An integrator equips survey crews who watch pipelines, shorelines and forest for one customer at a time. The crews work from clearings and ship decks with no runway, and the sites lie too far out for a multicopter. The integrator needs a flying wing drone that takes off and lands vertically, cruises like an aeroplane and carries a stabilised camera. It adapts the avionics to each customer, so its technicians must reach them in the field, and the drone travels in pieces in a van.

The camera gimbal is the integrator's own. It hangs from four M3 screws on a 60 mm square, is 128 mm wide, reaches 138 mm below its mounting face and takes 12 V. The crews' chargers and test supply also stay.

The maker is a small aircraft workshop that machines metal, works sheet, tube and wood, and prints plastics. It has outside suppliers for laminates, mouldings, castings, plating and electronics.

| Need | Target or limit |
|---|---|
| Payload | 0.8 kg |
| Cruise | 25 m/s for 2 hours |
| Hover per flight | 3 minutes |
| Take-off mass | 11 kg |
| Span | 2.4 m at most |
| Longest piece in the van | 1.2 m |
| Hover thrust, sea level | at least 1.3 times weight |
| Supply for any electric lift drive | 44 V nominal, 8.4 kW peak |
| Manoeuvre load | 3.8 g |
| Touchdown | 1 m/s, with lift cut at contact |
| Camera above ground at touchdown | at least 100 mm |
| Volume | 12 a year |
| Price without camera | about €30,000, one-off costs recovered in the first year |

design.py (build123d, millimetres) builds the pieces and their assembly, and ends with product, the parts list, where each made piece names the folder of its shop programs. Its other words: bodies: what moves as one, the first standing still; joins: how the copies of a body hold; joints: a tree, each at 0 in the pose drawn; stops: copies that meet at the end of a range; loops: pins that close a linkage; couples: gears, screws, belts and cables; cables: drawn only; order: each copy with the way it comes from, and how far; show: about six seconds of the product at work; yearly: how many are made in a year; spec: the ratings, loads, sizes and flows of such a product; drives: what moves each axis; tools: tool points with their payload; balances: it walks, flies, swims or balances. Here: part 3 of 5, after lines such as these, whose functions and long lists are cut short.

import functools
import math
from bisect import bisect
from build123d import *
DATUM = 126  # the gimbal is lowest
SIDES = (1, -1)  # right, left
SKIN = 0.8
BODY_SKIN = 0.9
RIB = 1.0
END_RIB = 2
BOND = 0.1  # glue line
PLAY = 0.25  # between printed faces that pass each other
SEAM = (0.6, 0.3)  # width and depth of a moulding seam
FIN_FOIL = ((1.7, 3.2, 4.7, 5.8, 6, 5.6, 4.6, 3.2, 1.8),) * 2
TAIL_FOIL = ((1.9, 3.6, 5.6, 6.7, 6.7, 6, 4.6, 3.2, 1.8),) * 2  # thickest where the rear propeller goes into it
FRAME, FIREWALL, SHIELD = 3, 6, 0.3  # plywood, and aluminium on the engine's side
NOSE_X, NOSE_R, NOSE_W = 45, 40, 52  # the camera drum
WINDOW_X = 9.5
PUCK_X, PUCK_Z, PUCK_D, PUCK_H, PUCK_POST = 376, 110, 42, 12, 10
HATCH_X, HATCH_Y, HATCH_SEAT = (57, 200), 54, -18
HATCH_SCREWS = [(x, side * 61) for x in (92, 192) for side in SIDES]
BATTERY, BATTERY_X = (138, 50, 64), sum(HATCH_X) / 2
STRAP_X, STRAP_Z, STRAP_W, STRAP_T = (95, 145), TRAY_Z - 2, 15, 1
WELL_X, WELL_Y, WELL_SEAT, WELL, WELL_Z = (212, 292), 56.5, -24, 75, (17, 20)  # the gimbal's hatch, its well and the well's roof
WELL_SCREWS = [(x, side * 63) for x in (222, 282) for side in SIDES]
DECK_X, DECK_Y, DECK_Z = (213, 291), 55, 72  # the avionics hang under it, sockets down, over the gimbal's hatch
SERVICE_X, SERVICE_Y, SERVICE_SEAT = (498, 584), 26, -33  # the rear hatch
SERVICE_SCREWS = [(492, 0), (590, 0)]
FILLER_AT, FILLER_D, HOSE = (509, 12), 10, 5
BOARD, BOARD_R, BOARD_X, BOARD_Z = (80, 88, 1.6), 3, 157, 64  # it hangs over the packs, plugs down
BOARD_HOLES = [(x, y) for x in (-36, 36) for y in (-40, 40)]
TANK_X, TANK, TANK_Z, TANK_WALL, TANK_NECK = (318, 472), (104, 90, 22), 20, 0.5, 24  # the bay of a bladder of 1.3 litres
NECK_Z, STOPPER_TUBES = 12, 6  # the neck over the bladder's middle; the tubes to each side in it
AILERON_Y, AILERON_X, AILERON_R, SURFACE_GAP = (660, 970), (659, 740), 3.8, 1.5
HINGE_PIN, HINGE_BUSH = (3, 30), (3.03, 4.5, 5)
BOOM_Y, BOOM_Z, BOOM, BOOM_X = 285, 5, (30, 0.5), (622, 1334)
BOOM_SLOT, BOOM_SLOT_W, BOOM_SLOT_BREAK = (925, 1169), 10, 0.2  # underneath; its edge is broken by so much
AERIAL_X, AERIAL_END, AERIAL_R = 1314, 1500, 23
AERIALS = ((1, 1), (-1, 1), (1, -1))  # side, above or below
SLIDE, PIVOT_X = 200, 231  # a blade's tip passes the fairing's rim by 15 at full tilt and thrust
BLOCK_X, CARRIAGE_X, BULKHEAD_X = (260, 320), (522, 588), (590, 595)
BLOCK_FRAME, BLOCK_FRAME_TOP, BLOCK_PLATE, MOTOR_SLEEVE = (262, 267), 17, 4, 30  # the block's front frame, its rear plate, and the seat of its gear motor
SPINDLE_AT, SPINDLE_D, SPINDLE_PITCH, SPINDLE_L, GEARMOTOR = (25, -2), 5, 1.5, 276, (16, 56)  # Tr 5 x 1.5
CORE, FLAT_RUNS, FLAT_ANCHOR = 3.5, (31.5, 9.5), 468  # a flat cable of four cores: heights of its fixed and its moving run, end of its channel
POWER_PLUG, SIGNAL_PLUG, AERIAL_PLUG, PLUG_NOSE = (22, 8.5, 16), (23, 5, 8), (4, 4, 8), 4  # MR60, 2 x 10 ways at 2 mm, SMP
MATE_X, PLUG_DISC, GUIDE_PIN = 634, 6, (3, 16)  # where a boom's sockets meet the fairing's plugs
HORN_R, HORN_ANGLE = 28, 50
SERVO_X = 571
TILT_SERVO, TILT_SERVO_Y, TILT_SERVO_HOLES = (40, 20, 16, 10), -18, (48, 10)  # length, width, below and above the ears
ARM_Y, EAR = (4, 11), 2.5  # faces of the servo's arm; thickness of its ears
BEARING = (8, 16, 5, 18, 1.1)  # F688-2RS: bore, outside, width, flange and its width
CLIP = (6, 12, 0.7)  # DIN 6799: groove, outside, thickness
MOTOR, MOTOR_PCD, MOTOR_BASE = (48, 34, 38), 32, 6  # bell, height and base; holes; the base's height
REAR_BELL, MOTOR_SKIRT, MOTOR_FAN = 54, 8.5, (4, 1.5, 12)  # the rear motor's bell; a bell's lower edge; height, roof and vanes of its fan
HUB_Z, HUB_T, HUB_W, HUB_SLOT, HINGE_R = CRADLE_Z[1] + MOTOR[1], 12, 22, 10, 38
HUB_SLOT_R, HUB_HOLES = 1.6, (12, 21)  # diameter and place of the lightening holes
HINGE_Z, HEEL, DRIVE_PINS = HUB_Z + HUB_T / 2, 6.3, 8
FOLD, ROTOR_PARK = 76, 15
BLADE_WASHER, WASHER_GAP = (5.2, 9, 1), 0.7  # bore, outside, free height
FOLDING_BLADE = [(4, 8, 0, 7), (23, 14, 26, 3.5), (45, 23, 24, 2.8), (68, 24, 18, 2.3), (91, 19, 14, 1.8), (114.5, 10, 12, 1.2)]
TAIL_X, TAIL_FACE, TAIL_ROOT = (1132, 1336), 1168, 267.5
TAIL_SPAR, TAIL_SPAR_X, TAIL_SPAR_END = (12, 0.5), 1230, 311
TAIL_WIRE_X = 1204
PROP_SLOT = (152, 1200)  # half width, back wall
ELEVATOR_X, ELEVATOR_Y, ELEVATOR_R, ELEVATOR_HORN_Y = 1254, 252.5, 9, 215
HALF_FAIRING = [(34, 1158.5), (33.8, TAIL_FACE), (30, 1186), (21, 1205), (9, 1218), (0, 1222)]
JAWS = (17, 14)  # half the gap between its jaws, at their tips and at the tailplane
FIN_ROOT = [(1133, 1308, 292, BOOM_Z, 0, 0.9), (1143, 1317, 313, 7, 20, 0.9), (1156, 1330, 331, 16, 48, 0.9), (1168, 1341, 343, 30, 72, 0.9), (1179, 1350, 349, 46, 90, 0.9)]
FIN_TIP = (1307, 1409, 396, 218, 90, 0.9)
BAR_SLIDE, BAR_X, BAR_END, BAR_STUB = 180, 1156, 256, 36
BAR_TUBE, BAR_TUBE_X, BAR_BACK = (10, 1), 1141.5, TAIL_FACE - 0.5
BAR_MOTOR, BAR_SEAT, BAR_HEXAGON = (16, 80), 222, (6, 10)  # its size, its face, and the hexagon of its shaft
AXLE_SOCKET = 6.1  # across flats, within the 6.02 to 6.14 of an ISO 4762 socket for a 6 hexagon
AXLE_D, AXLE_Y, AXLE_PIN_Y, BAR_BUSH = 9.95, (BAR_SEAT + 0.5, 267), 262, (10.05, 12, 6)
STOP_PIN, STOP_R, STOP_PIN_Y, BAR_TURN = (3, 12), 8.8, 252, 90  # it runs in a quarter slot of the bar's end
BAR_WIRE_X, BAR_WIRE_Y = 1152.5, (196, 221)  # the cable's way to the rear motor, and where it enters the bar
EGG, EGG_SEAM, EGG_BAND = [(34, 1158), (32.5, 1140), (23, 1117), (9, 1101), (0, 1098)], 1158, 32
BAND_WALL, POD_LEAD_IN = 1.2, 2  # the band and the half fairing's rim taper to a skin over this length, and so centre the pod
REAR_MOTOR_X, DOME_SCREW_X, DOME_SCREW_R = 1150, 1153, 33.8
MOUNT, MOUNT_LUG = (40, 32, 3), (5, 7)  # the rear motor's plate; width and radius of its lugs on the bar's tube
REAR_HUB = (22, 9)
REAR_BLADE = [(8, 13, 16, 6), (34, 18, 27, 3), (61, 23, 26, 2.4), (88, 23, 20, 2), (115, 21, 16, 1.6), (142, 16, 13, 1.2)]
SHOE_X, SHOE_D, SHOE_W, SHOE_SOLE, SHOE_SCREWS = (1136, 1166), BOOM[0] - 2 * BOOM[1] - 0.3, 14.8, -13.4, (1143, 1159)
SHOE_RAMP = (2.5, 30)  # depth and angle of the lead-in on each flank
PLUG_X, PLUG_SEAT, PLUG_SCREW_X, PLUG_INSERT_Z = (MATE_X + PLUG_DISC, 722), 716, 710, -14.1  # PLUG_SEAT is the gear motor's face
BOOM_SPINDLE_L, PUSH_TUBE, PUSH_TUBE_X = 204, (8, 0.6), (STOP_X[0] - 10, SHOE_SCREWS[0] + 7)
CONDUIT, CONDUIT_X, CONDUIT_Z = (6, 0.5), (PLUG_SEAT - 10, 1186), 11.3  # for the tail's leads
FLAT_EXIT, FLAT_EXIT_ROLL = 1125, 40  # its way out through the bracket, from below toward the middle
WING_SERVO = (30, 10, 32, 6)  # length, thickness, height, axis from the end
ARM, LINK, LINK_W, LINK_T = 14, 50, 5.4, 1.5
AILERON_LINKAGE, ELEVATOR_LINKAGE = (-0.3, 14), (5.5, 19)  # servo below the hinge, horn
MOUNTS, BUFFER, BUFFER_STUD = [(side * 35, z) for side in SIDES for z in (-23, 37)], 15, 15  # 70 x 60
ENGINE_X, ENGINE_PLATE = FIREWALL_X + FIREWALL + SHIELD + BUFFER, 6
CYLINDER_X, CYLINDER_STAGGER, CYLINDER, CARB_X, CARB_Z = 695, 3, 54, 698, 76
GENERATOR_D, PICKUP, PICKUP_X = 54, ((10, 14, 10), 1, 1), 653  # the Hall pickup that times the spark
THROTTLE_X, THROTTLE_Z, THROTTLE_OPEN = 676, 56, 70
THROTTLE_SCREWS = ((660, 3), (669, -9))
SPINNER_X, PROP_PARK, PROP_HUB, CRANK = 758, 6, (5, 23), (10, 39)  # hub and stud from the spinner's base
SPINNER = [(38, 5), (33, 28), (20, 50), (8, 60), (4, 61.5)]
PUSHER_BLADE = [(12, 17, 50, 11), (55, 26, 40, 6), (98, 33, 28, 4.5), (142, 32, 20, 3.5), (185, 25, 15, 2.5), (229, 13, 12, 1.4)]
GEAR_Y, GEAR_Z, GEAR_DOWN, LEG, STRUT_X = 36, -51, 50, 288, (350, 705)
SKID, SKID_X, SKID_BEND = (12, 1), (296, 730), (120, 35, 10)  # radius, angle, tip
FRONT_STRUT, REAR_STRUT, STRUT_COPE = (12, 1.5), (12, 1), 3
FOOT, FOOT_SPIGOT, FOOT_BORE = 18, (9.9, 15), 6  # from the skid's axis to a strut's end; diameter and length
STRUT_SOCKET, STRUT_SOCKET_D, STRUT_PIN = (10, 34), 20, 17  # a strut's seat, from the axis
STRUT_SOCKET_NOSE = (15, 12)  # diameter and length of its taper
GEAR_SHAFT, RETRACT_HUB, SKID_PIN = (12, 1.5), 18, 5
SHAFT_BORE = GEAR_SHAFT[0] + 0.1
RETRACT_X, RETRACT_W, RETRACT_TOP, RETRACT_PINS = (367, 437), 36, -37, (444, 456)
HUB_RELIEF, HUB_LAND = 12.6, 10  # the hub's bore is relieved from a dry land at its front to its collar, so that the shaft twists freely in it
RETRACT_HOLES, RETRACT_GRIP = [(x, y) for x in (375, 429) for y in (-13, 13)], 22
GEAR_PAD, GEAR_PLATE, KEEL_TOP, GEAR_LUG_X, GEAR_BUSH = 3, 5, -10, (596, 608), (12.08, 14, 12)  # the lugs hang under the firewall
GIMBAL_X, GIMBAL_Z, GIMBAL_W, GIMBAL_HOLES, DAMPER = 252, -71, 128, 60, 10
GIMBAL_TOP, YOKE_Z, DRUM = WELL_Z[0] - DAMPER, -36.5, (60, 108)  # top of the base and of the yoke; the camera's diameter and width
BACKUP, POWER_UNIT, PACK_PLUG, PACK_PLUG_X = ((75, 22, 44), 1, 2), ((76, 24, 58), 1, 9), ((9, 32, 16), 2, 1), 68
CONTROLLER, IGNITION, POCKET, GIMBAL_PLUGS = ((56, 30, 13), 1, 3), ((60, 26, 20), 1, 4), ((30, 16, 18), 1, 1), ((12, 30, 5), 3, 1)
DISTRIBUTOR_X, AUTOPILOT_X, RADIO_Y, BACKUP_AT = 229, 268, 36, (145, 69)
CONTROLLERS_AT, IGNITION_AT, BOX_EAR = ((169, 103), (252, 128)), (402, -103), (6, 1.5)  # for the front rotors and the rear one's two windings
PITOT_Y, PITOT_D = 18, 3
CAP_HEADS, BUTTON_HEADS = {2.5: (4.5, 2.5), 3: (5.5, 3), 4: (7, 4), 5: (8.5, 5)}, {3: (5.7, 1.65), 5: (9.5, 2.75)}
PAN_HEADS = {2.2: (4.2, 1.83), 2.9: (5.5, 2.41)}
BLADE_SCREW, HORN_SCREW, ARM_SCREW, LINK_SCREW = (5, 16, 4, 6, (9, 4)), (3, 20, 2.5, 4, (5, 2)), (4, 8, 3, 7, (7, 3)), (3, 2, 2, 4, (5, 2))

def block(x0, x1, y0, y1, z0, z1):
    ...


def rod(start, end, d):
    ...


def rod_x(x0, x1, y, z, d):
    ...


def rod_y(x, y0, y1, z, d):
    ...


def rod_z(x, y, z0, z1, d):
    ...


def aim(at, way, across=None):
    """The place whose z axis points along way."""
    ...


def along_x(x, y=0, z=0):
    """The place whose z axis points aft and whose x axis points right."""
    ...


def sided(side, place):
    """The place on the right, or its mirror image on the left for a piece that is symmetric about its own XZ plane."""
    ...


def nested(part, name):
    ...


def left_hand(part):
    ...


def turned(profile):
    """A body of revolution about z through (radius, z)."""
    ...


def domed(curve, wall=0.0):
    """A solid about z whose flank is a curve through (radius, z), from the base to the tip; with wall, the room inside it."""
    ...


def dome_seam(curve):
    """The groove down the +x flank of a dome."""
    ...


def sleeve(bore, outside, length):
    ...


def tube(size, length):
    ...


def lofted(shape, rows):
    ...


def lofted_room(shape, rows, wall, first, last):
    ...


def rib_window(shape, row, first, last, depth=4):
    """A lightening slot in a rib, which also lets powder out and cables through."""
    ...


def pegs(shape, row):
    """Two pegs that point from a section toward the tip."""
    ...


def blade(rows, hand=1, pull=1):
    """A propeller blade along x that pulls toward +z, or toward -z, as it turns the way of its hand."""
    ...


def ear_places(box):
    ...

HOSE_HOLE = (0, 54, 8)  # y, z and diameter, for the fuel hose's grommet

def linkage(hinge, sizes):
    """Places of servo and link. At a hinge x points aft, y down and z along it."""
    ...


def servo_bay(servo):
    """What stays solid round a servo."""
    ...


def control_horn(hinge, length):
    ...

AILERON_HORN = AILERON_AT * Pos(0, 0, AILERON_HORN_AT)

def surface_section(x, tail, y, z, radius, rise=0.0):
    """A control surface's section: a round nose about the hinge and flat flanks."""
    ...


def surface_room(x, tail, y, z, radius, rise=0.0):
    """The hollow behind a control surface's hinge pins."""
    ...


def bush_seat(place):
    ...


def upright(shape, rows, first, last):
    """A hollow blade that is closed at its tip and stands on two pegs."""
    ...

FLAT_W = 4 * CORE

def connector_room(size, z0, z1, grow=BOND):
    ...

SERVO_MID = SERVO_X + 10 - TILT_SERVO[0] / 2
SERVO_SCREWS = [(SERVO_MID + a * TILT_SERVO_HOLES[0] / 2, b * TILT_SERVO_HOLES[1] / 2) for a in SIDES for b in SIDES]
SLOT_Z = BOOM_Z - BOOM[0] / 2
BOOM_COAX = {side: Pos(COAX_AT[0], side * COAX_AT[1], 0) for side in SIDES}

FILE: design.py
SHOE_L, SHOE_BORE, SHOE_GROOVE = SHOE_X[1] - SHOE_X[0], PUSH_TUBE[0] + 0.1, (CONDUIT[0] + 2 * PLAY, CONDUIT_Z - CONDUIT[0] / 2 - PLAY)  # width and floor
SHOE_CHAMFER = 0.8
SHOE_PROFILE = [(0, 0), (SHOE_D / 2 - SHOE_CHAMFER, 0), (SHOE_D / 2, SHOE_CHAMFER), (SHOE_D / 2, SHOE_L - SHOE_CHAMFER), (SHOE_D / 2 - SHOE_CHAMFER, SHOE_L), (0, SHOE_L)]


def make_boom_shoe():
    """Flat on both sides, where the two runs of the cable pass, with ramps that lead it past the partition's end; grooved for the conduit"""
    depth, angle = SHOE_RAMP
    ramp = ((SHOE_W / 2 - depth, 0), (SHOE_W / 2, 0), (SHOE_W / 2, depth / math.tan(math.radians(angle))))
    with BuildPart() as shoe:
        add(turned(SHOE_PROFILE))
        add(block(-SHOE_W / 2, SHOE_W / 2, SHOE_SOLE, SHOE_D, 0, SHOE_L), mode=Mode.INTERSECT)
        add([rod_z(0, 0, 0, SHOE_L, SHOE_BORE), block(-SHOE_GROOVE[0] / 2, SHOE_GROOVE[0] / 2, SHOE_GROOVE[1], SHOE_D, 0, SHOE_L)], mode=Mode.SUBTRACT)
        add([rod_y(0, -20, 20, x - SHOE_X[0], 3) for x in SHOE_SCREWS], mode=Mode.SUBTRACT)  # M3
        with BuildSketch(Plane.XZ):
            for side in SIDES:
                Polygon(*((side * x, z) for x, z in ramp[::side]), align=None)
        extrude(amount=SHOE_D, both=True, mode=Mode.SUBTRACT)
    return shoe.part


def tail_row(y):
    return (*TAIL_X, y, BOOM_Z, 0, 1)


def bar_section(y0, y1):
    """The tailplane's nose, which is the crossbar."""
    return lofted(TAIL_FOIL, [tail_row(y0), tail_row(y1)]) & block(TAIL_X[0] - 5, BAR_BACK, y0 - 1, y1 + 1, -50, 50)


FOOT_Z = SLOT_Z - 4.5
BAR_AT = aim((BAR_X, 0, BOOM_Z), (0, 1, 0), (1, 0, 0))  # x points aft and y down
STOP_PIN_AT = BAR_AT * Rot(0, 0, BAR_TURN / 2) * Pos(STOP_R, 0, STOP_PIN_Y)
EXIT_AT = Pos(FLAT_EXIT, BOOM_Y, SLOT_Z + 1) * Rot(-FLAT_EXIT_ROLL, 0, 0)


@functools.cache
def make_right_bar_bracket():
    y0, y1, front, back, half = BAR_END + 0.3, TAIL_ROOT - 0.4, FLAT_EXIT - 10, SHOE_X[1] - 3, BOOM_SLOT_W / 2 - PLAY
    with BuildPart() as bracket:
        add([block(front, back, BOOM_Y - 6.5, BOOM_Y + 6.5, FOOT_Z, SLOT_Z + 2.2), block(BAR_X - 12, back, y0, BOOM_Y, FOOT_Z, SLOT_Z + 0.8)])
        add(rod_x(front, back, BOOM_Y, BOOM_Z, BOOM[0] + 2 * PLAY), mode=Mode.SUBTRACT)
        add([block(front, back, BOOM_Y - half, BOOM_Y + half, FOOT_Z, BOOM_Z + SHOE_SOLE), bar_section(y0, y1), block(BAR_X - 12, back, y0, y1, FOOT_Z, BOOM_Z)])
        with BuildSketch(Plane(EXIT_AT)):  # the tongue keeps the cable off the slot's edges
            SlotOverall(FLAT_W + 2, CORE + 1.5)
        extrude(amount=12, both=True, mode=Mode.SUBTRACT)
        add([rod_y(BAR_X, y0, y1, BOOM_Z, AXLE_D + PLAY + BOND), rod_z(BAR_X, AXLE_PIN_Y, -20, 20, 3), STOP_PIN_AT * rod_z(0, 0, 0, STOP_PIN[1], STOP_PIN[0] + BOND)], mode=Mode.SUBTRACT)
        add([rod_z(x, BOOM_Y, FOOT_Z, BOOM_Z, 3.2) for x in SHOE_SCREWS], mode=Mode.SUBTRACT)
    return bracket.part


def make_left_bar_bracket():
    return left_hand(make_right_bar_bracket())

def make_bar_axle():
    """Bonded and pinned in the bracket; the bar turns on it, and the bar's motor holds on to its hexagon"""
    radius, length = AXLE_D / 2, AXLE_Y[1] - AXLE_Y[0]
    with BuildPart() as axle:
        add(turned([(0, 0), (radius - 0.5, 0), (radius, 0.5), (radius, length - 0.5), (radius - 0.5, length), (0, length)]))
        add([hexagon(AXLE_SOCKET, 0, length), rod_y(0, -10, 10, AXLE_PIN_Y - AXLE_Y[0], 3)], mode=Mode.SUBTRACT)
    return axle.part


def bar_tunnel(y0, y1):
    """The flat cable stands on edge in it."""
    return block(BAR_WIRE_X - CORE / 2 - PLAY, BAR_WIRE_X + CORE / 2 + PLAY, y0, y1, BOOM_Z - FLAT_W / 2 - PLAY, BOOM_Z + FLAT_W / 2 + PLAY)


BAR_BUSH_Y = (BAR_SEAT + 1, BAR_END - BAR_BUSH[2])


@functools.cache
def make_right_bar_half():
    (first, last), short = BAR_WIRE_Y, math.degrees(0.08 / STOP_R)
    with BuildPart() as room:
        add(lofted_room(TAIL_FOIL, [tail_row(BAR_STUB + 2), tail_row(BAR_SEAT)], SKIN, 0.012, 0.169))
        add([block(BAR_X - 9, BAR_BACK, y, y + length, BOOM_Z + 3, 30) for y, length in ((BAR_SEAT - 20, 21), (BAR_SEAT - BAR_MOTOR[1] + 8, 4))], mode=Mode.SUBTRACT)  # the motor's saddles
    with BuildPart() as bar:
        add(bar_section(BAR_STUB, BAR_END))
        add([room.part, rod_y(BAR_TUBE_X, 0, BAR_END - 2, BOOM_Z, BAR_TUBE[0] + 2 * BOND), rod_y(BAR_X, 0, BAR_SEAT, BOOM_Z, BAR_MOTOR[0] + BOND), bar_tunnel(0, BAR_STUB + 3)], mode=Mode.SUBTRACT)
        add([rod_y(BAR_X, BAR_SEAT, BAR_END, BOOM_Z, AXLE_D + 1), rod_y(BAR_X, BAR_BUSH_Y[0], BAR_END, BOOM_Z, BAR_BUSH[1] + BOND)], mode=Mode.SUBTRACT)
        with BuildSketch(Plane(BAR_AT).offset(BAR_END)):  # its ends stop the bar level and upright
            SlotArc(Edge.make_circle(STOP_R, start_angle=short - BAR_TURN / 2, end_angle=BAR_TURN / 2 - short), STOP_PIN[0] + 0.2)
        extrude(amount=BAR_END - STOP_PIN_Y + 0.5, both=True, mode=Mode.SUBTRACT)
        with BuildSketch(Plane.XY.offset(BOOM_Z)):  # the cable's way in
            with Locations((BAR_X + 0.5, (first + last) / 2)):
                RectangleRounded(20, last - first, 3)
        extrude(amount=-20, mode=Mode.SUBTRACT)
    return bar.part


def make_left_bar_half():
    return left_hand(make_right_bar_half())


BAR_TUBE_END = BAR_END - 14


def make_bar_tube():
    return tube(BAR_TUBE, 2 * BAR_TUBE_END)


REAR_SCREWS = [(a * MOTOR_PCD / 8 ** 0.5, b * MOTOR_PCD / 8 ** 0.5) for a in SIDES for b in SIDES]


def make_rear_motor_mount():
    """From the motor's foot. It takes thrust and heat straight into the bar's tube, and touches no nylon"""
    (width, height, thick), (lug, radius), reach = MOUNT, MOUNT_LUG, REAR_MOTOR_X - BAR_TUBE_X
    with BuildPart() as mount:
        with BuildSketch(Plane.YZ) as outline:
            Rectangle(height, thick, align=(Align.CENTER, Align.MAX))
            Rectangle(2 * radius, reach, align=(Align.CENTER, Align.MAX))
            with Locations((0, -reach)):
                Circle(radius)
            fillet([v for v in outline.vertices() if abs(v.X) < height / 2 and math.isclose(v.Y, -thick)], 5.2)
            with Locations((0, -reach)):
                Circle((BAR_TUBE[0] + BOND) / 2, mode=Mode.SUBTRACT)
        extrude(amount=width / 2, both=True)
        add([block(lug - width / 2, width / 2 - lug, -height, height, -30, -thick), *(rod_z(x, y, -thick, 0, 3.3) for x, y in REAR_SCREWS), rod_z(0, 0, -thick, 0, 10)], mode=Mode.SUBTRACT)
    return mount.part


def make_rear_motor_carrier():
    """The pod's band, between the stubs of the bar. The motor's fan draws its air in between band and bell; two tunnels keep the cables from the bell."""
    front, half, bore = REAR_MOTOR_X - MOUNT[2], MOUNT[0] / 2 + 1, EGG_BAND - BAND_WALL
    band = turned([(0, front), (EGG_BAND, front), (EGG_BAND, BAR_BACK - POD_LEAD_IN), (bore + SKIN, BAR_BACK), (0, BAR_BACK)])
    with BuildPart() as carrier:
        add([along_x(0, 0, BOOM_Z) * band, bar_section(-BAR_STUB, BAR_STUB)])
        add([rod_x(front, TAIL_FACE, 0, BOOM_Z, 2 * bore), block(TAIL_X[0] - 1, front, -half, half, -50, 50)], mode=Mode.SUBTRACT)
        add([block(front, REAR_MOTOR_X + MOTOR_BASE - 0.4, side * half, side * (EGG_BAND - 1), BOOM_Z - FLAT_W / 2 - 1.3, BOOM_Z + FLAT_W / 2 + 1.3) for side in SIDES])
        add(rod_z(DOME_SCREW_X, 0, BOOM_Z - EGG_BAND + 0.4, BOOM_Z - MOTOR[0] / 2 - 1, 5.6))
        add([rod_z(DOME_SCREW_X, 0, -50, BOOM_Z - 20, 1.8), rod_y(BAR_TUBE_X, -50, 50, BOOM_Z, BAR_TUBE[0] + 2 * BOND), bar_tunnel(-50, 50)], mode=Mode.SUBTRACT)
    return carrier.part


def make_rear_pod_dome():
    with BuildPart() as dome:
        add(along_x(0, 0, BOOM_Z) * Rot(0, 0, 90) * (domed(EGG) - domed(EGG, 1.3) - dome_seam(EGG) - Rot(0, 0, 180) * dome_seam(EGG)))
        add([rod_x(REAR_MOTOR_X - MOUNT[2] - PLAY, TAIL_FACE, 0, BOOM_Z, 2 * (EGG_BAND + BOND)), lofted(TAIL_FOIL, [(TAIL_X[0] - 0.4, TAIL_X[1], y, BOOM_Z, 0, 1.02) for y in (-50, 50)])], mode=Mode.SUBTRACT)
        add([rod_z(DOME_SCREW_X, 0, -50, 0, 2.5), rod_z(DOME_SCREW_X, 0, -50, BOOM_Z - DOME_SCREW_R, 5)], mode=Mode.SUBTRACT)
    return dome.part


# ---------------------------------------------------------------- tail

ELEVATOR_AT = aim((ELEVATOR_X, 0, BOOM_Z), (0, 1, 0), (1, 0, 0))
ELEVATOR_HORN = ELEVATOR_AT * Pos(0, 0, ELEVATOR_HORN_Y)
ELEVATOR_PIN, ELEVATOR_BUSH = ELEVATOR_AT * Pos(0, 0, TAIL_ROOT - HINGE_PIN[1]), ELEVATOR_AT * Pos(0, 0, ELEVATOR_Y)


def tail_half(servo):
    cove, root, (rim, mouth) = ELEVATOR_X - ELEVATOR_R - 1, ELEVATOR_Y + SURFACE_GAP, HALF_FAIRING[0]
    bay = servo_bay(linkage(ELEVATOR_HORN, ELEVATOR_LINKAGE)[0]) if servo else ()
    with BuildPart() as bounds:
        add([block(TAIL_FACE - 1, PROP_SLOT[1], -1, PROP_SLOT[0], -50, 50), block(PROP_SLOT[1] + RIB, cove - RIB, 2, root, -50, 50)])
        add(block(TAIL_FACE + RIB, cove - RIB, PROP_SLOT[0] + RIB, root, -50, 50))
        add([block(PROP_SLOT[1] + 0.5, cove, PROP_SLOT[0] / 2, PROP_SLOT[0] / 2 + RIB, -50, 50), *bay[:1]], mode=Mode.SUBTRACT)
    with BuildPart() as root_room:  # beside the boom, round the sleeves of boom, spar and hinge pin
        add(lofted_room(TAIL_FOIL, [tail_row(root + RIB), tail_row(BOOM_Y - 7)], SKIN, 0.19, 0.88))
        add([rod_x(1100, 1400, BOOM_Y, BOOM_Z, BOOM[0] + 2.4), rod_y(TAIL_SPAR_X, 0, BOOM_Y, BOOM_Z, TAIL_SPAR[0] + 2.4), rod_y(ELEVATOR_X, 0, BOOM_Y, BOOM_Z, 8)], mode=Mode.SUBTRACT)
    with BuildPart() as tail:
        add(lofted(TAIL_FOIL, [tail_row(0), tail_row(BOOM_Y - 6)]))
        add([block(TAIL_X[0] - 1, TAIL_FACE, -1, TAIL_ROOT, -50, 50), block(cove, TAIL_X[1] + 1, -1, root, -50, 50), rod_x(1100, 1400, BOOM_Y, BOOM_Z, BOOM[0] + 2 * BOND)], mode=Mode.SUBTRACT)
        add(along_x(0, 0, BOOM_Z) * domed(HALF_FAIRING) & block(EGG_SEAM, cove, 0, 50, -50, 50))
        with BuildSketch(Plane.XZ):  # the half fairing's jaws lead the propeller in
            Polygon(*((x, BOOM_Z + z) for x, z in ((EGG_SEAM, JAWS[0]), (EGG_SEAM, -JAWS[0]), (TAIL_FACE, -JAWS[1]), (TAIL_FACE, JAWS[1]))), align=None)
        extrude(amount=50, both=True, mode=Mode.SUBTRACT)
        add(lofted_room(TAIL_FOIL, [tail_row(-2), tail_row(BOOM_Y)], SKIN, 0.1, 0.6) & bounds.part, mode=Mode.SUBTRACT)
        add(along_x(0, 0, BOOM_Z) * domed(HALF_FAIRING, 1.3) & block(EGG_SEAM - 1, 1214, -1, 50, -50, 50), mode=Mode.SUBTRACT)
        add(along_x(mouth, 0, BOOM_Z) * turned([(0, 0), (rim - SKIN, 0), (EGG_BAND, 2 * POD_LEAD_IN), (0, 2 * POD_LEAD_IN)]), mode=Mode.SUBTRACT)
        add([rod_y(TAIL_SPAR_X, -1, BOOM_Y, BOOM_Z, TAIL_SPAR[0] + 2 * BOND), rod_y(TAIL_WIRE_X + 8, 50, 100, BOOM_Z, 12),
             rod_y(TAIL_WIRE_X, root - 1, BOOM_Y, BOOM_Z, 8), *bay[1:]], mode=Mode.SUBTRACT)
        add([root_room.part, rod_y(ELEVATOR_X + 25, TAIL_ROOT - 3, BOOM_Y, BOOM_Z, 6)], mode=Mode.SUBTRACT)
        add(ELEVATOR_PIN * rod_z(0, 0, 0, HINGE_PIN[1], HINGE_PIN[0] + BOND), mode=Mode.SUBTRACT)
    return tail.part


def make_right_tailplane():
    return tail_half(True)


def make_left_tailplane():
    return left_hand(tail_half(False))


def make_elevator():
    with BuildPart() as elevator:
        add(Solid.make_loft([surface_section(ELEVATOR_X, TAIL_X[1], side * ELEVATOR_Y, BOOM_Z, ELEVATOR_R) for side in SIDES]))
        add(control_horn(ELEVATOR_HORN, ELEVATOR_LINKAGE[1]))
        add(Solid.make_loft([surface_room(ELEVATOR_X, TAIL_X[1], side * BOOM_Y, BOOM_Z, ELEVATOR_R) for side in SIDES]), mode=Mode.SUBTRACT)
        add(rod_y(ELEVATOR_X, 25 - ELEVATOR_Y, ELEVATOR_Y - 25, BOOM_Z, 2 * (ELEVATOR_R - RIB)), mode=Mode.SUBTRACT)
        add([rod_y(ELEVATOR_X, -BOOM_Y, BOOM_Y, BOOM_Z, HINGE_PIN[0] + PLAY), *(bush_seat(sided(side, ELEVATOR_BUSH)) for side in SIDES)], mode=Mode.SUBTRACT)
    return nested(elevator.part, "elevator")


def make_tail_spar():
    return tube(TAIL_SPAR, 2 * TAIL_SPAR_END)


@functools.cache
def make_right_fin_root():
    with BuildPart() as room:
        add(lofted_room(FIN_FOIL, FIN_ROOT, BODY_SKIN, 0.03, 0.94) & block(1100, 1400, FIN_ROOT[0][2] + 1.5, 400, -20, FIN_ROOT[-1][3] - END_RIB))
        add([rod_x(1100, 1400, BOOM_Y, BOOM_Z, BOOM[0] + 2.4), rod_y(TAIL_SPAR_X, BOOM_Y, TAIL_SPAR_END + 2, BOOM_Z, TAIL_SPAR[0] + 2.4)], mode=Mode.SUBTRACT)
        add(block(TAIL_SPAR_X - RIB / 2, TAIL_SPAR_X + RIB / 2, BOOM_Y, TAIL_SPAR_END + 2, -20, 40), mode=Mode.SUBTRACT)
    with BuildPart() as root:
        add(lofted(FIN_FOIL, FIN_ROOT))
        add(room.part, mode=Mode.SUBTRACT)
        add([rod_x(1100, 1400, BOOM_Y, BOOM_Z, BOOM[0] + 2 * BOND), rod_y(TAIL_SPAR_X, BOOM_Y, TAIL_SPAR_END + 0.5, BOOM_Z, TAIL_SPAR[0] + 2 * BOND)], mode=Mode.SUBTRACT)
        add(rib_window(FIN_FOIL, FIN_ROOT[-1], 0.26, 0.48, 3), mode=Mode.SUBTRACT)
        add(pegs(FIN_FOIL, FIN_ROOT[-1]))
    return root.part


def make_left_fin_root():
    return left_hand(make_right_fin_root())


@functools.cache
def make_right_fin():
    return upright(FIN_FOIL, [FIN_ROOT[-1], FIN_TIP], 0.02, 0.92)


def make_left_fin():
    return left_hand(make_right_fin())


# ---------------------------------------------------------------- skids

STRUT_END, FOOT_L = LEG - FOOT, FOOT - SKID[0] / 2 + STRUT_COPE
SHAFT_X = (STRUT_X[0] - STRUT_SOCKET_D / 2, STRUT_X[1] + STRUT_SOCKET_D / 2)
SHAFT_PINS = (STRUT_X[0], *RETRACT_PINS, STRUT_X[1])
FOOT_SEAT = (FOOT_SPIGOT[0] + BOND, FOOT_SPIGOT[1] + 1)


def make_skid():
    """In the plane of its struts; the tip turns toward the body."""
    radius, angle, tip = SKID_BEND
    with BuildPart() as skid:
        with BuildLine() as path:
            run = Line((SKID_X[1], 0), (SKID_X[0], 0))
            bend = JernArc(run @ 1, run % 1, radius, angle)
            Line(bend @ 1, bend @ 1 + (bend % 1) * tip)
        with BuildSketch(Plane.YZ.offset(SKID_X[1])):
            Circle(SKID[0] / 2)
            Circle(SKID[0] / 2 - SKID[1], mode=Mode.SUBTRACT)
        sweep(path=path.line)
    return skid.part


def strut(size):
    """Along x, from the shaft's axis."""
    with BuildPart() as part:
        add(along_x(STRUT_SOCKET[0]) * tube(size, STRUT_END - STRUT_SOCKET[0]))
        add([rod_y(STRUT_PIN, -10, 10, 0, SKID_PIN), rod_x(STRUT_END - FOOT_SEAT[1], STRUT_END, 0, 0, FOOT_SEAT[0])], mode=Mode.SUBTRACT)
    return part.part


def make_front_strut():
    return strut(FRONT_STRUT)


def make_rear_strut():
    return strut(REAR_STRUT)


def make_strut_foot():
    """Welded to the skid, where nothing bends it much, and bonded in a strut, which can't be welded"""
    (d, length), radius, bore = FOOT_SPIGOT, SKID[0] / 2, FOOT_BORE / 2
    with BuildPart() as foot:
        add(turned([(bore, -FOOT_L), (radius, -FOOT_L), (radius, 0), (d / 2, 0), (d / 2, length - 0.5), (d / 2 - 0.5, length), (bore, length)]))
        add(rod_x(-10, 10, 0, -FOOT, SKID[0] + BOND), mode=Mode.SUBTRACT)
    return foot.part


def make_strut_socket():
    """Along the strut, from the shaft's axis"""
    (floor, end), (tip, taper), radius, bore = STRUT_SOCKET, STRUT_SOCKET_NOSE, STRUT_SOCKET_D / 2, SHAFT_BORE / 2
    with BuildPart() as socket:
        add(turned([(0, -radius), (radius - 1, -radius), (radius, 1 - radius), (radius, end - taper), (tip / 2, end), (bore + 0.4, end), (bore, end - 0.4), (bore, floor), (0, floor)]))
        add([rod_x(-20, 20, 0, 0, SHAFT_BORE), *(rod_y(0, -20, 20, z, SKID_PIN) for z in (0, STRUT_PIN))], mode=Mode.SUBTRACT)
    return socket.part


def make_skid_shaft():
    with BuildPart() as shaft:
        add(tube(GEAR_SHAFT, SHAFT_X[1] - SHAFT_X[0]))
        add([rod_y(0, -20, 20, x - SHAFT_X[0], SKID_PIN) for x in SHAFT_PINS], mode=Mode.SUBTRACT)
    return shaft.part


GEAR_SCREWS = [(x, side * GEAR_Y + y) for side in SIDES for x, y in RETRACT_HOLES]


def make_gear_plate():
    with BuildPart() as plate:
        with BuildSketch():
            with Locations((sum(RETRACT_X) / 2, 0)):
                RectangleRounded(RETRACT_X[1] - RETRACT_X[0] - 1, 2 * GEAR_Y + RETRACT_W - 1, 3)
                RectangleRounded(24, 2 * GEAR_Y + 14, 8, mode=Mode.SUBTRACT)
            with Locations(*GEAR_SCREWS):
                Circle(2, mode=Mode.SUBTRACT)  # M4
        extrude(amount=GEAR_PLATE)
    return plate.part


def make_mechanism_board():
    with BuildPart() as board:
        with BuildSketch():
            RectangleRounded(BOARD[0], BOARD[1], BOARD_R)
            with Locations(*BOARD_HOLES):
                Circle(1.6, mode=Mode.SUBTRACT)
        extrude(amount=BOARD[2])
    return board.part


# ---------------------------------------------------------------- standard parts

def hexagon(across, z0, z1):
    with BuildPart() as prism:
        with BuildSketch(Plane.XY.offset(z0)):
            RegularPolygon(across / 2, 6, major_radius=False)
        extrude(amount=z1 - z0)
    return prism.part


def socket_screw(profile, key):
    top = max(z for _, z in profile)
    with BuildPart() as screw:
        add(turned(profile))
        add(hexagon(key, top - 0.5 * key, top), mode=Mode.SUBTRACT)
    return screw.part


def shank(d, length):
    return [(0, -length), (0.4 * d, -length), (d / 2, 0.1 * d - length)]


def make_cap_screw(d, length):
    head, high = CAP_HEADS[d]
    return socket_screw([*shank(d, length), (d / 2, 0), (head / 2, 0), (head / 2, high), (0, high)], 0.8 * d)


def make_button_screw(d, length):
    head, high = BUTTON_HEADS[d]
    return socket_screw([*shank(d, length), (d / 2, 0), (head / 2, 0), (head / 2, 0.2 * high), (0.4 * head, 0.65 * high), (0.25 * head, high), (0, high)], 0.65 * d)


def make_tapping_screw(d, length):
    head, high = PAN_HEADS[d]
    return socket_screw([(0, -length), (0.1 * d, -length), (d / 2, 0.8 * d - length), (d / 2, 0), (head / 2, 0), (head / 2, 0.55 * high), (head / 3, high), (0, high)], 0.7 * d)


def make_motor_screw():
    return socket_screw([*shank(3, 8), (1.5, -1.86), (3.36, 0), (0, 0)], 2)


def make_shoulder_screw(size):
    shoulder, length, d, thread, (head, high) = size
    radius = shoulder / 2 - 0.02
    return socket_screw([*shank(d, length + thread), (d / 2, -length), (radius, -length), (radius, 0), (head / 2, 0), (head / 2, high), (0, high)], 0.6 * shoulder)


def make_dowel(d, length):
    return turned([(0, 0), (0.4 * d, 0), (d / 2, 0.1 * d), (d / 2, length - 0.1 * d), (0.4 * d, length), (0, length)])


def make_spring_pin(d, length):
    with BuildPart() as pin:
        add(Pos(0, 0, -length / 2) * sleeve(0.6 * d, d, length))
        add(block(0, d, -0.15, 0.15, -length, length), mode=Mode.SUBTRACT)
    return pin.part


def make_shaft_clip():
    with BuildPart() as clip:
        add(sleeve(*CLIP))
        add(block(0, CLIP[1], -0.43 * CLIP[0], 0.43 * CLIP[0], 0, CLIP[2]), mode=Mode.SUBTRACT)
    return clip.part


def make_bearing_inner_ring():
    return sleeve(BEARING[0], 10.6, BEARING[2])


def make_bearing_outer_ring():
    with BuildPart() as ring:
        add(sleeve(10.7, BEARING[1], BEARING[2]))
        add(Pos(0, 0, BEARING[2] - BEARING[4]) * sleeve(10.7, BEARING[3], BEARING[4]))
    return ring.part


def make_hexagon_nut(d, across, high):
    with BuildPart() as nut:
        add(hexagon(across, 0, high))
        add(rod_z(0, 0, 0, high, d), mode=Mode.SUBTRACT)
    return nut.part


def make_insert(d, length):
    with BuildPart() as insert:
        add(rod_z(0, 0, -length, 0, d + 1))
        add(rod_z(0, 0, -length, 0, d), mode=Mode.SUBTRACT)
    return insert.part


def make_lock_nut(d, across, high, collar):
    with BuildPart() as nut:
        add([make_hexagon_nut(d, across, high), sleeve(d, 0.93 * across, high + collar)])
    return nut.part


def make_skid_plug():
    with BuildPart() as plug:
        Sphere(SKID[0] / 2, 0, 90, align=(Align.CENTER, Align.CENTER, Align.MIN))
        add(rod_z(0, 0, -8, 0, SKID[0] - 2 * SKID[1] - BOND))
    return plug.part


def make_rubber_buffer(size, d, stud):
    """With a tapped hole below and a stud above."""
    with BuildPart() as buffer:
        add([rod_z(0, 0, 0, size, size), rod_z(0, 0, size, size + stud, d)])
        add(rod_z(0, 0, 0, d + 1.5, d), mode=Mode.SUBTRACT)
    return buffer.part


# ---------------------------------------------------------------- bought drives

def make_motor_stator(bell, screws):
    """Air passes along it between the coils."""
    _, high, base = MOTOR
    with BuildPart() as stator:
        with BuildSketch(Plane.XY.offset(MOTOR_SKIRT + 0.5)):
            Circle(bell / 2 - 3)
            with PolarLocations(bell / 2 - 9, 12):
                SlotOverall(9, 3.2, mode=Mode.SUBTRACT)
        extrude(amount=high - MOTOR_SKIRT - 6.5)
        add([rod_z(0, 0, 0, MOTOR_BASE, base), rod_z(0, 0, MOTOR_BASE, high - 6, 14)])
        add([rod_z(0, 0, 2, high, 8.1), *(rod_z(x, y, 0, MOTOR_BASE - 0.4, 3) for x, y in screws)], mode=Mode.SUBTRACT)
    return stator.part


def make_motor_bell(bell):
    """Under its roof, a radial fan draws about 5 l/s through the stator in hover."""
    high, radius, (fan, roof, vanes) = MOTOR[1], bell / 2, MOTOR_FAN
    floor = high - roof - fan
    with BuildPart() as rotor:
        add(turned([(0, 2.1), (4, 2.1), (4, floor), (DRIVE_PINS + 1, high - roof), (radius, high - roof), (radius, high - 0.5), (radius - 0.5, high), (0, high)]))
        add([Pos(0, 0, MOTOR_SKIRT) * sleeve(bell - 5, bell, floor - MOTOR_SKIRT), *(rod_z(side * DRIVE_PINS, 0, high, high + 4, 3) for side in SIDES)])
        with BuildSketch(Plane.XY.offset(floor)):
            with PolarLocations(radius - 0.2, vanes):
                Rectangle(radius / 2, 1.5, align=(Align.MAX, Align.CENTER))
        extrude(amount=fan)
        add(rod_z(0, 0, high - 10, high, 5), mode=Mode.SUBTRACT)
    return rotor.part


def make_folding_blade(hand):
    """About its hinge; the heel meets the hub when it stands out straight."""
    with BuildPart() as part:
        add([blade(FOLDING_BLADE, hand), rod_y(0, 0.02 - HUB_SLOT / 2, HUB_SLOT / 2 - WASHER_GAP, 0, 10.6), block(0.02 - HEEL, 0, HUB_SLOT_R + 0.1 - HUB_SLOT / 2, HUB_SLOT / 2 - HUB_SLOT_R - 0.1, 0, HUB_T / 2)])
        add(rod_y(0, -HUB_SLOT, HUB_SLOT, 0, BLADE_SCREW[0] + 0.04), mode=Mode.SUBTRACT)
    return part.part


def propeller(rows, hand, hub, thick, holes):
    """It pushes toward its motor."""
    with BuildPart() as part:
        add(rod_z(0, 0, 0, thick, hub))
        add([Pos(0, 0, thick / 2) * Rot(0, 0, turn) * blade(rows, hand, -1) for turn in (0, 180)])
        add([rod_z(x, 0, -1, thick + 1, d) for x, d in holes], mode=Mode.SUBTRACT)
    return part.part


def make_rear_propeller():
    return propeller(REAR_BLADE, 1, *REAR_HUB, [(0, 5.2), (DRIVE_PINS, 3.1), (-DRIVE_PINS, 3.1)])


def make_pusher_propeller():
    return propeller(PUSHER_BLADE, -1, 32, PROP_HUB[1] - PROP_HUB[0], [(0, CRANK[0] + 0.1)])


def make_gear_motor(size, shaft):
    """Behind its face at z = 0, with the encoder's plug at the back."""
    d, length = size
    with BuildPart() as case:
        add([rod_z(0, 0, 4 - length, 0, d), block(-0.3 * d, 0.3 * d, -2, 2, -length, 4 - length)])
        add(rod_z(0, 0, -6, 0, shaft + 0.1), mode=Mode.SUBTRACT)
    return case.part


def make_spindle(length):
    return turned([(0, -5.9), (SPINDLE_D / 2, -5.9), (SPINDLE_D / 2, length - 0.6), (SPINDLE_D / 2 - 0.6, length), (0, length)])


def make_bar_motor_shaft():
    with BuildPart() as shaft:
        add([rod_z(0, 0, -5.9, 0.5, 5), rod_z(0, 0, 0.05, 0.5, 9), hexagon(BAR_HEXAGON[0] - 0.04, 0.5, BAR_HEXAGON[1])])
    return shaft.part


def make_tilt_servo():
    """About its shaft, which points along y."""
    length, width, below, above = TILT_SERVO
    mid, top = SERVO_MID - SERVO_X, TILT_SERVO_Y + above
    with BuildPart() as case:
        add([block(mid - length / 2, mid + length / 2, TILT_SERVO_Y - below, top, -width / 2, width / 2), rod_y(0, top, top + 2, 0, 12)])
        add(block(mid - length / 2 - 7, mid + length / 2 + 7, TILT_SERVO_Y, TILT_SERVO_Y + EAR, -9, 9))
        add([rod_y(0, top - 6, top + 2, 0, 6.1), *(rod_y(x - SERVO_X, TILT_SERVO_Y, TILT_SERVO_Y + EAR, z, 3.2) for x, z in SERVO_SCREWS)], mode=Mode.SUBTRACT)
    return case.part


def make_tilt_servo_arm():
    with BuildPart() as arm:
        with BuildSketch(Plane.XZ.offset(-ARM_Y[1])):
            Circle(5)
            with Locations((HORN_R / 2, 0)):
                SlotCenterToCenter(HORN_R, 6)
            with Locations((HORN_R, 0)):
                Circle(ARM_SCREW[2] / 2, mode=Mode.SUBTRACT)
        extrude(amount=ARM_Y[1] - ARM_Y[0])
        add(rod_y(0, TILT_SERVO_Y + TILT_SERVO[3] - 5.9, ARM_Y[0], 0, 6))
    return arm.part


def make_wing_servo():
    length, thick, height, end = WING_SERVO
    with BuildPart() as case:
        add(block(end - length, end, -thick / 2, thick / 2, -height - 4, -4))
        add(rod_z(0, 0, -9, -4, 4.1), mode=Mode.SUBTRACT)
    return case.part


def make_wing_servo_arm():
    with BuildPart() as arm:
        with BuildSketch(Plane.XY.offset(-3)):
            with Locations((ARM / 2, 0)):
                SlotCenterToCenter(ARM, 6)
            with Locations((ARM, 0)):
                Circle(LINK_SCREW[2] / 2, mode=Mode.SUBTRACT)
        extrude(amount=4)
        add(rod_z(0, 0, -8.9, -3, 4))
    return arm.part


def make_retract():
    """About the skid's shaft."""
    top = RETRACT_TOP - GEAR_Z
    with BuildPart() as case:
        with BuildSketch(Plane.YZ.offset(RETRACT_X[0])):
            RectangleRounded(RETRACT_W, 2 * top, 2)
            Circle(RETRACT_HUB / 2 + 0.05, mode=Mode.SUBTRACT)
        extrude(amount=RETRACT_X[1] - RETRACT_X[0])
        add([rod_z(x, y, -top, end, d) for x, y in RETRACT_HOLES for end, d in ((top, 4.3), (top - RETRACT_GRIP, 7.6))], mode=Mode.SUBTRACT)
    return case.part


def make_retract_hub():
    start = RETRACT_X[0] - 1
    with BuildPart() as hub:
        add(along_x(start) * sleeve(SHAFT_BORE, RETRACT_HUB, RETRACT_PINS[1] + 8 - start))
        add([rod_x(start + HUB_LAND, RETRACT_X[1], 0, 0, HUB_RELIEF), *(rod_z(x, 0, -20, 20, SKID_PIN) for x in RETRACT_PINS)], mode=Mode.SUBTRACT)
    return hub.part


# ---------------------------------------------------------------- engine and gimbal

def finned_cylinder():
    """Along y, with its head and spark plug."""
    with BuildPart() as head:
        add(aim((0, 0, 0), (0, 1, 0)) * domed([(25, 92), (22, 99), (14, 104), (6, 105)]))
        add([block(-30, 30, 94, 110, z - 1.6, z + 1.6) for z in (-18, -12, -6, 6, 12, 18)], mode=Mode.SUBTRACT)
    with BuildPart() as cylinder:
        add([rod_y(0, 0, 92, 0, 36), block(-22, 22, 24, 29, -22, 22), head.part, rod_y(0, 104, 109, 0, 10), rod_y(0, 109, 116, 0, 5)])
        with BuildSketch(*[Plane.XZ.offset(-y) for y in range(57, 93, 5)]):
            RectangleRounded(CYLINDER, CYLINDER, 13)
        extrude(amount=2)
    return cylinder.part


PICKUP_AT = aim((PICKUP_X, -GENERATOR_D / 2 + 2, 0), (0, -1, 0), (1, 0, 0))


@functools.cache
def make_engine():
    plate_z = sum(z for _, z in MOUNTS) / 4
    with BuildPart() as engine:
        with BuildSketch(Plane.YZ.offset(ENGINE_X)):
            with Locations((0, plate_z)):
                RectangleRounded(84, 74, 7)
            with Locations(*MOUNTS):
                Circle(2.75, mode=Mode.SUBTRACT)
            with Locations((0, 36)):
                SlotOverall(44, 10, mode=Mode.SUBTRACT)
        extrude(amount=ENGINE_PLATE)
        with BuildSketch(Plane.YZ.offset(CYLINDER_X - 33)):  # crankcase
            RectangleRounded(50, 52, 12)
        extrude(amount=64)
        add([rod_x(ENGINE_X + 1, CYLINDER_X - 30, 0, 0, GENERATOR_D), along_x(CYLINDER_X + 31) * Solid.make_cone(22, 15, 23)])  # generator, nose
        add([Pos(CYLINDER_X + side * CYLINDER_STAGGER, 0, 0) * Rot(0, 0, 90 - side * 90) * finned_cylinder() for side in SIDES])
        add([rod_y(735, -60, 60, -43, 28), *(rod((700, side * 46, -8), (733, side * 46, -41), 12) for side in SIDES)])  # silencer
        add([block(CARB_X - 14, CARB_X + 14, -13, 13, 20, CARB_Z + 12), block(CARB_X - 17, CARB_X + 17, -18, 18, CARB_Z - 12, CARB_Z - 9), rod_z(CARB_X, 0, CARB_Z, CARB_Z + 16, 21)])
        add([rod_y(CARB_X, -20, 19, CARB_Z + 3, 22), rod_y(CARB_X, -23, 22, CARB_Z + 3, 6), *(rod_x(CARB_X - 20, CARB_X + 22, y, CARB_Z + 6, 5) for y in (-6, 6))])  # diaphragms, needles
        add([rod_z(CARB_X + x, y, CARB_Z - 9, CARB_Z + 15, 4) for x in (-12, 12) for y in (-11, 11)])
        add([block(THROTTLE_X - 22, CARB_X, -12, 12, THROTTLE_Z - 9, THROTTLE_Z - 6), rod_z(CARB_X - 16, 16, CARB_Z - 10, CARB_Z + 18, 4)])  # servo's bracket, fuel nipple
        add(PICKUP_AT * make_case(*PICKUP))  # it sees a magnet in the generator's rotor
        add([rod_z(x, y, THROTTLE_Z - 9, THROTTLE_Z - 6, 2.5) for x, y in THROTTLE_SCREWS], mode=Mode.SUBTRACT)
        add([rod_x(CYLINDER_X, SPINNER_X, 0, 0, 15.1), rod_z(CARB_X, 0, THROTTLE_Z - 10, CARB_Z + 22, 16), rod_x(CARB_X - 20, CARB_X + 12, 0, THROTTLE_Z, 4.1)], mode=Mode.SUBTRACT)
    return engine.part


def make_crankshaft():
    """From the spinner's base."""
    d, length = CRANK
    start = CYLINDER_X + 0.1 - SPINNER_X
    return turned([(0, start), (7.5, start), (7.5, -8.5), (19, -8.5), (19, 0), (d / 2, 0), (d / 2, length), (2, length), (2, length - 12), (0, length - 12)])


def make_throttle_shaft():
    with BuildPart() as shaft:
        add([rod_x(CARB_X - 15, CARB_X + 11.9, 0, 0, 4), rod_x(THROTTLE_X + 1, CARB_X - 14.2, 0, 0, 8), rod_z(CARB_X, 0, -0.4, 0.4, 15.6)])
        add(rod_x(THROTTLE_X, THROTTLE_X + 5, 0, 0, 4), mode=Mode.SUBTRACT)
    return shaft.part


def make_throttle_servo():
    with BuildPart() as case:
        add(block(THROTTLE_X - 22, THROTTLE_X, -16, 7, -6, 6))
        add([rod_x(THROTTLE_X - 5, THROTTLE_X, 0, 0, 4.1), *(rod_z(x, y, -6, 6, 2.7) for x, y in THROTTLE_SCREWS)], mode=Mode.SUBTRACT)
    return case.part


def make_spinner():
    with BuildPart() as cone:
        add(domed(SPINNER))
        add(domed(SPINNER, 1.2) - rod_z(0, 0, CRANK[1], 70, 10), mode=Mode.SUBTRACT)
        add([block(-50, 50, -12.5, 12.5, 0, PROP_HUB[1] + 2), rod_z(0, 0, CRANK[1], 70, 4.3), rod_z(0, 0, 53, 70, 7.3)], mode=Mode.SUBTRACT)
        add([Rot(0, 0, side * 90) * dome_seam(SPINNER) for side in SIDES], mode=Mode.SUBTRACT)
    return cone.part


def make_gimbal_base():
    with BuildPart() as base:
        with BuildSketch(Plane.XY.offset(GIMBAL_TOP)):
            RectangleRounded(GIMBAL_HOLES + 12, GIMBAL_HOLES + 12, 6)
            with GridLocations(GIMBAL_HOLES, GIMBAL_HOLES, 2, 2):
                Circle(1.5, mode=Mode.SUBTRACT)
        extrude(amount=-4)
        add([rod_z(0, 0, YOKE_Z + 0.5, GIMBAL_TOP, 56), Pos(0, 0, GIMBAL_TOP) * make_case(*GIMBAL_PLUGS)])  # sockets for video, supply and control
        add(rod_z(0, 0, YOKE_Z, YOKE_Z + 20, 20.1), mode=Mode.SUBTRACT)
    return base.part


def make_gimbal_yoke():
    inner = DRUM[1] / 2 + 1
    with BuildPart() as yoke:
        with BuildSketch(Plane.XZ.offset(inner), Plane.XZ.offset(-GIMBAL_W / 2)):
            with Locations((0, GIMBAL_Z)):
                Circle(15)
                Rectangle(26, YOKE_Z - GIMBAL_Z, align=(Align.CENTER, Align.MIN))
        extrude(amount=GIMBAL_W / 2 - inner)
        add([block(-13, 13, -inner, inner, YOKE_Z - 3.5, YOKE_Z), rod_z(0, 0, YOKE_Z - 3, YOKE_Z, 42), rod_z(0, 0, YOKE_Z, YOKE_Z + 19.9, 20)])
        add(rod_y(0, -inner - 6, inner + 6, GIMBAL_Z, 12.1), mode=Mode.SUBTRACT)
        add([aim((0, side * GIMBAL_W / 2, GIMBAL_Z), (0, -side, 0)) * sleeve(23, 24.5, 0.6) for side in SIDES], mode=Mode.SUBTRACT)  # seams of the motors' caps
    return yoke.part

def make_gimbal_camera():
    """About its tilt axis, looking forward."""
    radius, half = DRUM[0] / 2, DRUM[1] / 2
    drum = [(0, 29), (radius - 3, 29), (radius - 3, 33), (radius, 33), (radius, half - 8), (radius - 5, half), (6, half), (6, half + 6.9), (0, half + 6.9)]
    with BuildPart() as camera:
        add([aim((0, 0, 0), (0, side, 0)) * turned(drum) for side in SIDES] + [rod_y(0, -29, 29, 0, 2 * radius), rod_x(-35, 0, 0, 0, 44)])
        with BuildSketch(Plane.YZ.offset(-24)):  # thermal and wide-angle cameras
            with Locations((0, -43)):
                SlotOverall(40, 24)
        extrude(amount=42)
        add(block(-16, 14, -12, 12, -34, -20))
        add([rod_x(-35, -33, 0, 0, 36), *(rod_x(-24, -22, side * 8.5, -43, 15) for side in SIDES)], mode=Mode.SUBTRACT)
        add([along_x(-23.5, side * 8.5, -43) * sleeve(9, 12, 1.5) for side in SIDES])  # their lens barrels
        add([aim((0, side * (half - 10), 0), (0, side, 0)) * sleeve(2 * radius - 1.2, 2 * radius + 1, 0.8) for side in SIDES], mode=Mode.SUBTRACT)  # seams of the end caps
        with BuildSketch(Plane.YZ.offset(-35)):  # notches of the zoom's bezel
            with PolarLocations(20, 12):
                Rectangle(5, 2.5)
        extrude(amount=1.5, mode=Mode.SUBTRACT)
    return camera.part


# ---------------------------------------------------------------- bought electrics and fittings

def mouths(box):
    """The middles of a box's sockets, row by row."""
    (length, width, height), count, rows = box
    return [(((row + 0.5) / rows - 0.5) * length, ((n + 0.5) / count - 0.5) * width, height) for row in range(rows) for n in range(count)]


def make_case(size, count=0, rows=1):
    """A housing that stands on z = 0, with keyed sockets in its top."""
    with BuildPart() as case:
        Box(*size, align=(Align.CENTER, Align.CENTER, Align.MIN))
        fillet(case.edges().filter_by(Axis.Z), min(size) / 8)
        if count:
            with BuildSketch(Plane.XY.offset(size[2])):
                with Locations(*[mouth[:2] for mouth in mouths((size, count, rows))]):
                    Trapezoid(min(size[0] / rows - 2, 16), min(size[1] / count - 2, 14), 86)
            extrude(amount=-4, mode=Mode.SUBTRACT)
    return case.part


def make_belly_box(box, fins=0):
    """Its ribbed face lies in the belly's skin, between two ears; with fins, the ribs stand out so far and are open at both ends."""
    (length, width, _), (ear, thick) = box[0], BOX_EAR
    with BuildPart() as case:
        add([make_case(*box), block(-length / 2 - ear, length / 2 + ear, -4, 4, 0, thick)])
        with BuildSketch():
            with GridLocations(0, 3, 1, width // 3 - 1):
                SlotOverall(length - 4, 1.8)
            with Locations(*ear_places(box)):
                Circle(1.2)
        extrude(amount=3, mode=Mode.SUBTRACT)
        if fins:
            with BuildSketch():
                with GridLocations(0, 3, 1, width // 3):
                    Rectangle(length - 4, 1.2)
            extrude(amount=-fins)
    return case.part


def make_socket(size):
    """From its mouth."""
    with BuildPart() as half:
        add(connector_room(size, 0, size[2], 0))
        add(connector_room(size, 0, PLUG_NOSE + BOND, -0.8), mode=Mode.SUBTRACT)
    return half.part


def make_plug(size):
    """Its nose stands in the socket's mouth."""
    with BuildPart() as half:
        add([connector_room(size, -size[2], 0, 0), connector_room(size, 0, PLUG_NOSE, -0.85)])
        chamfer(half.edges().group_by(Axis.Z)[-1], 0.5)
    return half.part


def make_pocket_unit(grip):
    """With what shows of it under the belly: a plug's grip, a switch's slider or a lens hood."""
    with BuildPart() as unit:
        add([make_case(*POCKET), Pos(0, 0, -grip[2]) * make_case(grip)])
    return unit.part


PACK_SOCKETS_AT = aim((PACK_PLUG_X - BATTERY_X, 0, BATTERY[2] + PACK_PLUG[0][0] / 2 - BOND), (1, 0, 0), (0, 0, -1))


def make_lift_battery():
    """Its sockets lie on top at the front, and are the first to show when the hatch is let down."""
    with BuildPart() as pack:
        add([make_case(BATTERY), PACK_SOCKETS_AT * make_case(*PACK_PLUG)])
    return pack.part


def make_airspeed_sensor():
    with BuildPart() as sensor:
        add([block(WINDOW_X + 3, WINDOW_X + 23, 12 + BOND, 2 * PITOT_Y - 12 - BOND, -7, 7), rod_x(NOSE_X - NOSE_R, WINDOW_X + 3, PITOT_Y, 0, PITOT_D)])
        add(rod_x(0, WINDOW_X + 3, PITOT_Y, 0, PITOT_D / 2), mode=Mode.SUBTRACT)
    return sensor.part


def make_strap(width, height):
    with BuildPart() as strap:
        with BuildSketch(Plane.YZ):
            with Locations((0, height / 2)):
                RectangleRounded(width + 2 * STRAP_T, height + 2 * STRAP_T, STRAP_T)
                Rectangle(width, height, mode=Mode.SUBTRACT)
        extrude(amount=STRAP_W / 2, both=True)
    return strap.part


def make_tank_stopper():
    """Drawn up by its screw, with tubes for filler and feed. The bladder folds as it empties and has no vent: its air is sucked out through the filler first."""
    tubes = [(side * STOPPER_TUBES, 0) for side in SIDES]
    with BuildPart() as stopper:
        add([rod_z(0, 0, -10, 0, TANK_NECK), rod_z(0, 0, 0, 2, TANK_NECK + 4), rod_z(0, 0, 2, 4, 5), *(rod_z(x, y, -14, 10, 4) for x, y in tubes)])
        add([rod_z(x, y, -14, 10, 2.5) for x, y in tubes], mode=Mode.SUBTRACT)
    return stopper.part


def make_filler_valve():
    """From its flange, with a hose barb inside. It opens only for the filling probe."""
    d = FILLER_D
    return turned([(1.2, -1.2), (d / 2 + 1.5, -1.2), (d / 2 + 1.5, 0), (d / 2, 0), (d / 2, 1.5 * d), (1.8, 1.5 * d), (1.8, 1.5 * d + 8), (1.2, 1.5 * d + 8)])


def make_hose_grommet():
    """It seals the fuel hose in the firewall"""
    bore, waist, panel, lip = HOSE / 2, (HOSE_HOLE[2] + BOND) / 2, FIREWALL + SHIELD, 1.5
    return turned([(bore, -lip), (waist + 1, -lip), (waist + 1, 0), (waist, 0), (waist, panel), (waist + 1, panel), (waist + 1, panel + lip), (bore, panel + lip)])


def make_nose_camera():
    with BuildPart() as camera:
        add([block(WINDOW_X + 9, WINDOW_X + 21, -9.5, 9.5, -9.5, 9.5), rod_x(WINDOW_X + 2, WINDOW_X + 9, 0, 0, 13.5)])
    return camera.part


def make_satellite_puck():
    with BuildPart() as puck:
        add(rod_z(0, 0, 0, PUCK_H, PUCK_D))
        fillet(puck.edges().sort_by(Axis.Z)[0], 4)
        chamfer(puck.edges().sort_by(Axis.Z)[-1], 4)
        add(Pos(0, 0, PUCK_H - SEAM[1]) * sleeve(PUCK_D - 11, PUCK_D - 11 + 2 * SEAM[0], SEAM[1]), mode=Mode.SUBTRACT)  # the seam of its lid
        add(rod_z(0, 0, -18, 0, PUCK_POST))
    return puck.part


def make_aerial():
    """About the boom's axis: an elbow base and a whip that points aft."""
    top = BOOM[0] / 2
    with BuildPart() as aerial:
        add([rod_z(0, 0, 9, top, 4.9), hexagon(8, top, top + 3), rod_z(0, 0, top + 3, AERIAL_R, 6), block(-4, 4, -4, 4, AERIAL_R - 3.5, AERIAL_R + 4)])
        add([rod_x(0, 24, 0, AERIAL_R, 6), along_x(7, 0, AERIAL_R) * hexagon(9, 0, 7), rod_x(18, 22, 0, AERIAL_R, 9), rod_x(0, AERIAL_END - AERIAL_X, 0, AERIAL_R, 3)])
    return aerial.part


# ---------------------------------------------------------------- places

AIR = Pos(0, 0, DATUM)
AFT, FORE, RIGHT, LEFT, UP, DOWN = (1, 0, 0), (-1, 0, 0), (0, 1, 0), (0, -1, 0), (0, 0, 1), (0, 0, -1)
SLIDES = [AIR * Pos(0, side * BOOM_Y, 0) for side in SIDES]
BOOMS = [AIR * Pos(0, side * BOOM_Y, BOOM_Z) for side in SIDES]
PODS = [place * Pos(PIVOT_X, 0, 0) * Rot(0, -90, 0) for place in SLIDES]
ROTORS = [place * Rot(0, 0, side * ROTOR_PARK) for side, place in zip(SIDES, PODS)]
BLADE_HINGES = [place * Rot(0, 0, turn) * Pos(HINGE_R, 0, HINGE_Z) for place in ROTORS for turn in (0, 180)]
TILT_ARMS = [place * Pos(SERVO_X, 0, 0) * Rot(0, HORN_ANGLE, 0) for place in SLIDES]
SPINDLES = [place * along_x(BLOCK_X[1] - BLOCK_PLATE, *SPINDLE_AT) for place in SLIDES] + [place * along_x(PLUG_SEAT) for place in BOOMS]
REAR_MOTOR_AT = AIR * along_x(REAR_MOTOR_X, 0, BOOM_Z)
BAR_MOTOR_AT = AIR * BAR_AT * Pos(0, 0, BAR_SEAT)
PUSHER_AT = AIR * along_x(SPINNER_X) * Rot(0, 0, -PROP_PARK)
SHAFTS = [AIR * Pos(0, side * GEAR_Y, GEAR_Z) for side in SIDES]
SKIDS = [place * Rot(90 - side * 90, 0, 0) * Pos(0, LEG, 0) for side, place in zip(SIDES, SHAFTS)]
SKID_TIP = Pos(SKID_X[0], -SKID_BEND[0], 0) * Rot(0, 0, SKID_BEND[1]) * aim((-SKID_BEND[2], SKID_BEND[0], 0), FORE)
SURFACES = [(1, AILERON_HORN, AILERON_LINKAGE), (-1, AILERON_HORN, AILERON_LINKAGE), (1, ELEVATOR_HORN, ELEVATOR_LINKAGE)]
HATCH_SEATS = [(x, y, seat) for screws, seat in ((HATCH_SCREWS, HATCH_SEAT), (WELL_SCREWS, WELL_SEAT), (SERVICE_SCREWS, SERVICE_SEAT)) for x, y in screws]
MATES = [AIR * sided(side, along_x(MATE_X, BOOM_Y, BOOM_Z)) for side in SIDES]
COAX_MATES = [MATES[side < 0] * BOOM_COAX[side * above] for side, above in AERIALS]
# The boxes, or the right one of each pair
DISTRIBUTOR_AT, AUTOPILOT_AT, RADIO_AT = (aim((x, y, DECK_Z), DOWN, FORE) for x, y in ((DISTRIBUTOR_X, 0), (AUTOPILOT_X, 0), (AUTOPILOT_X, RADIO_Y)))
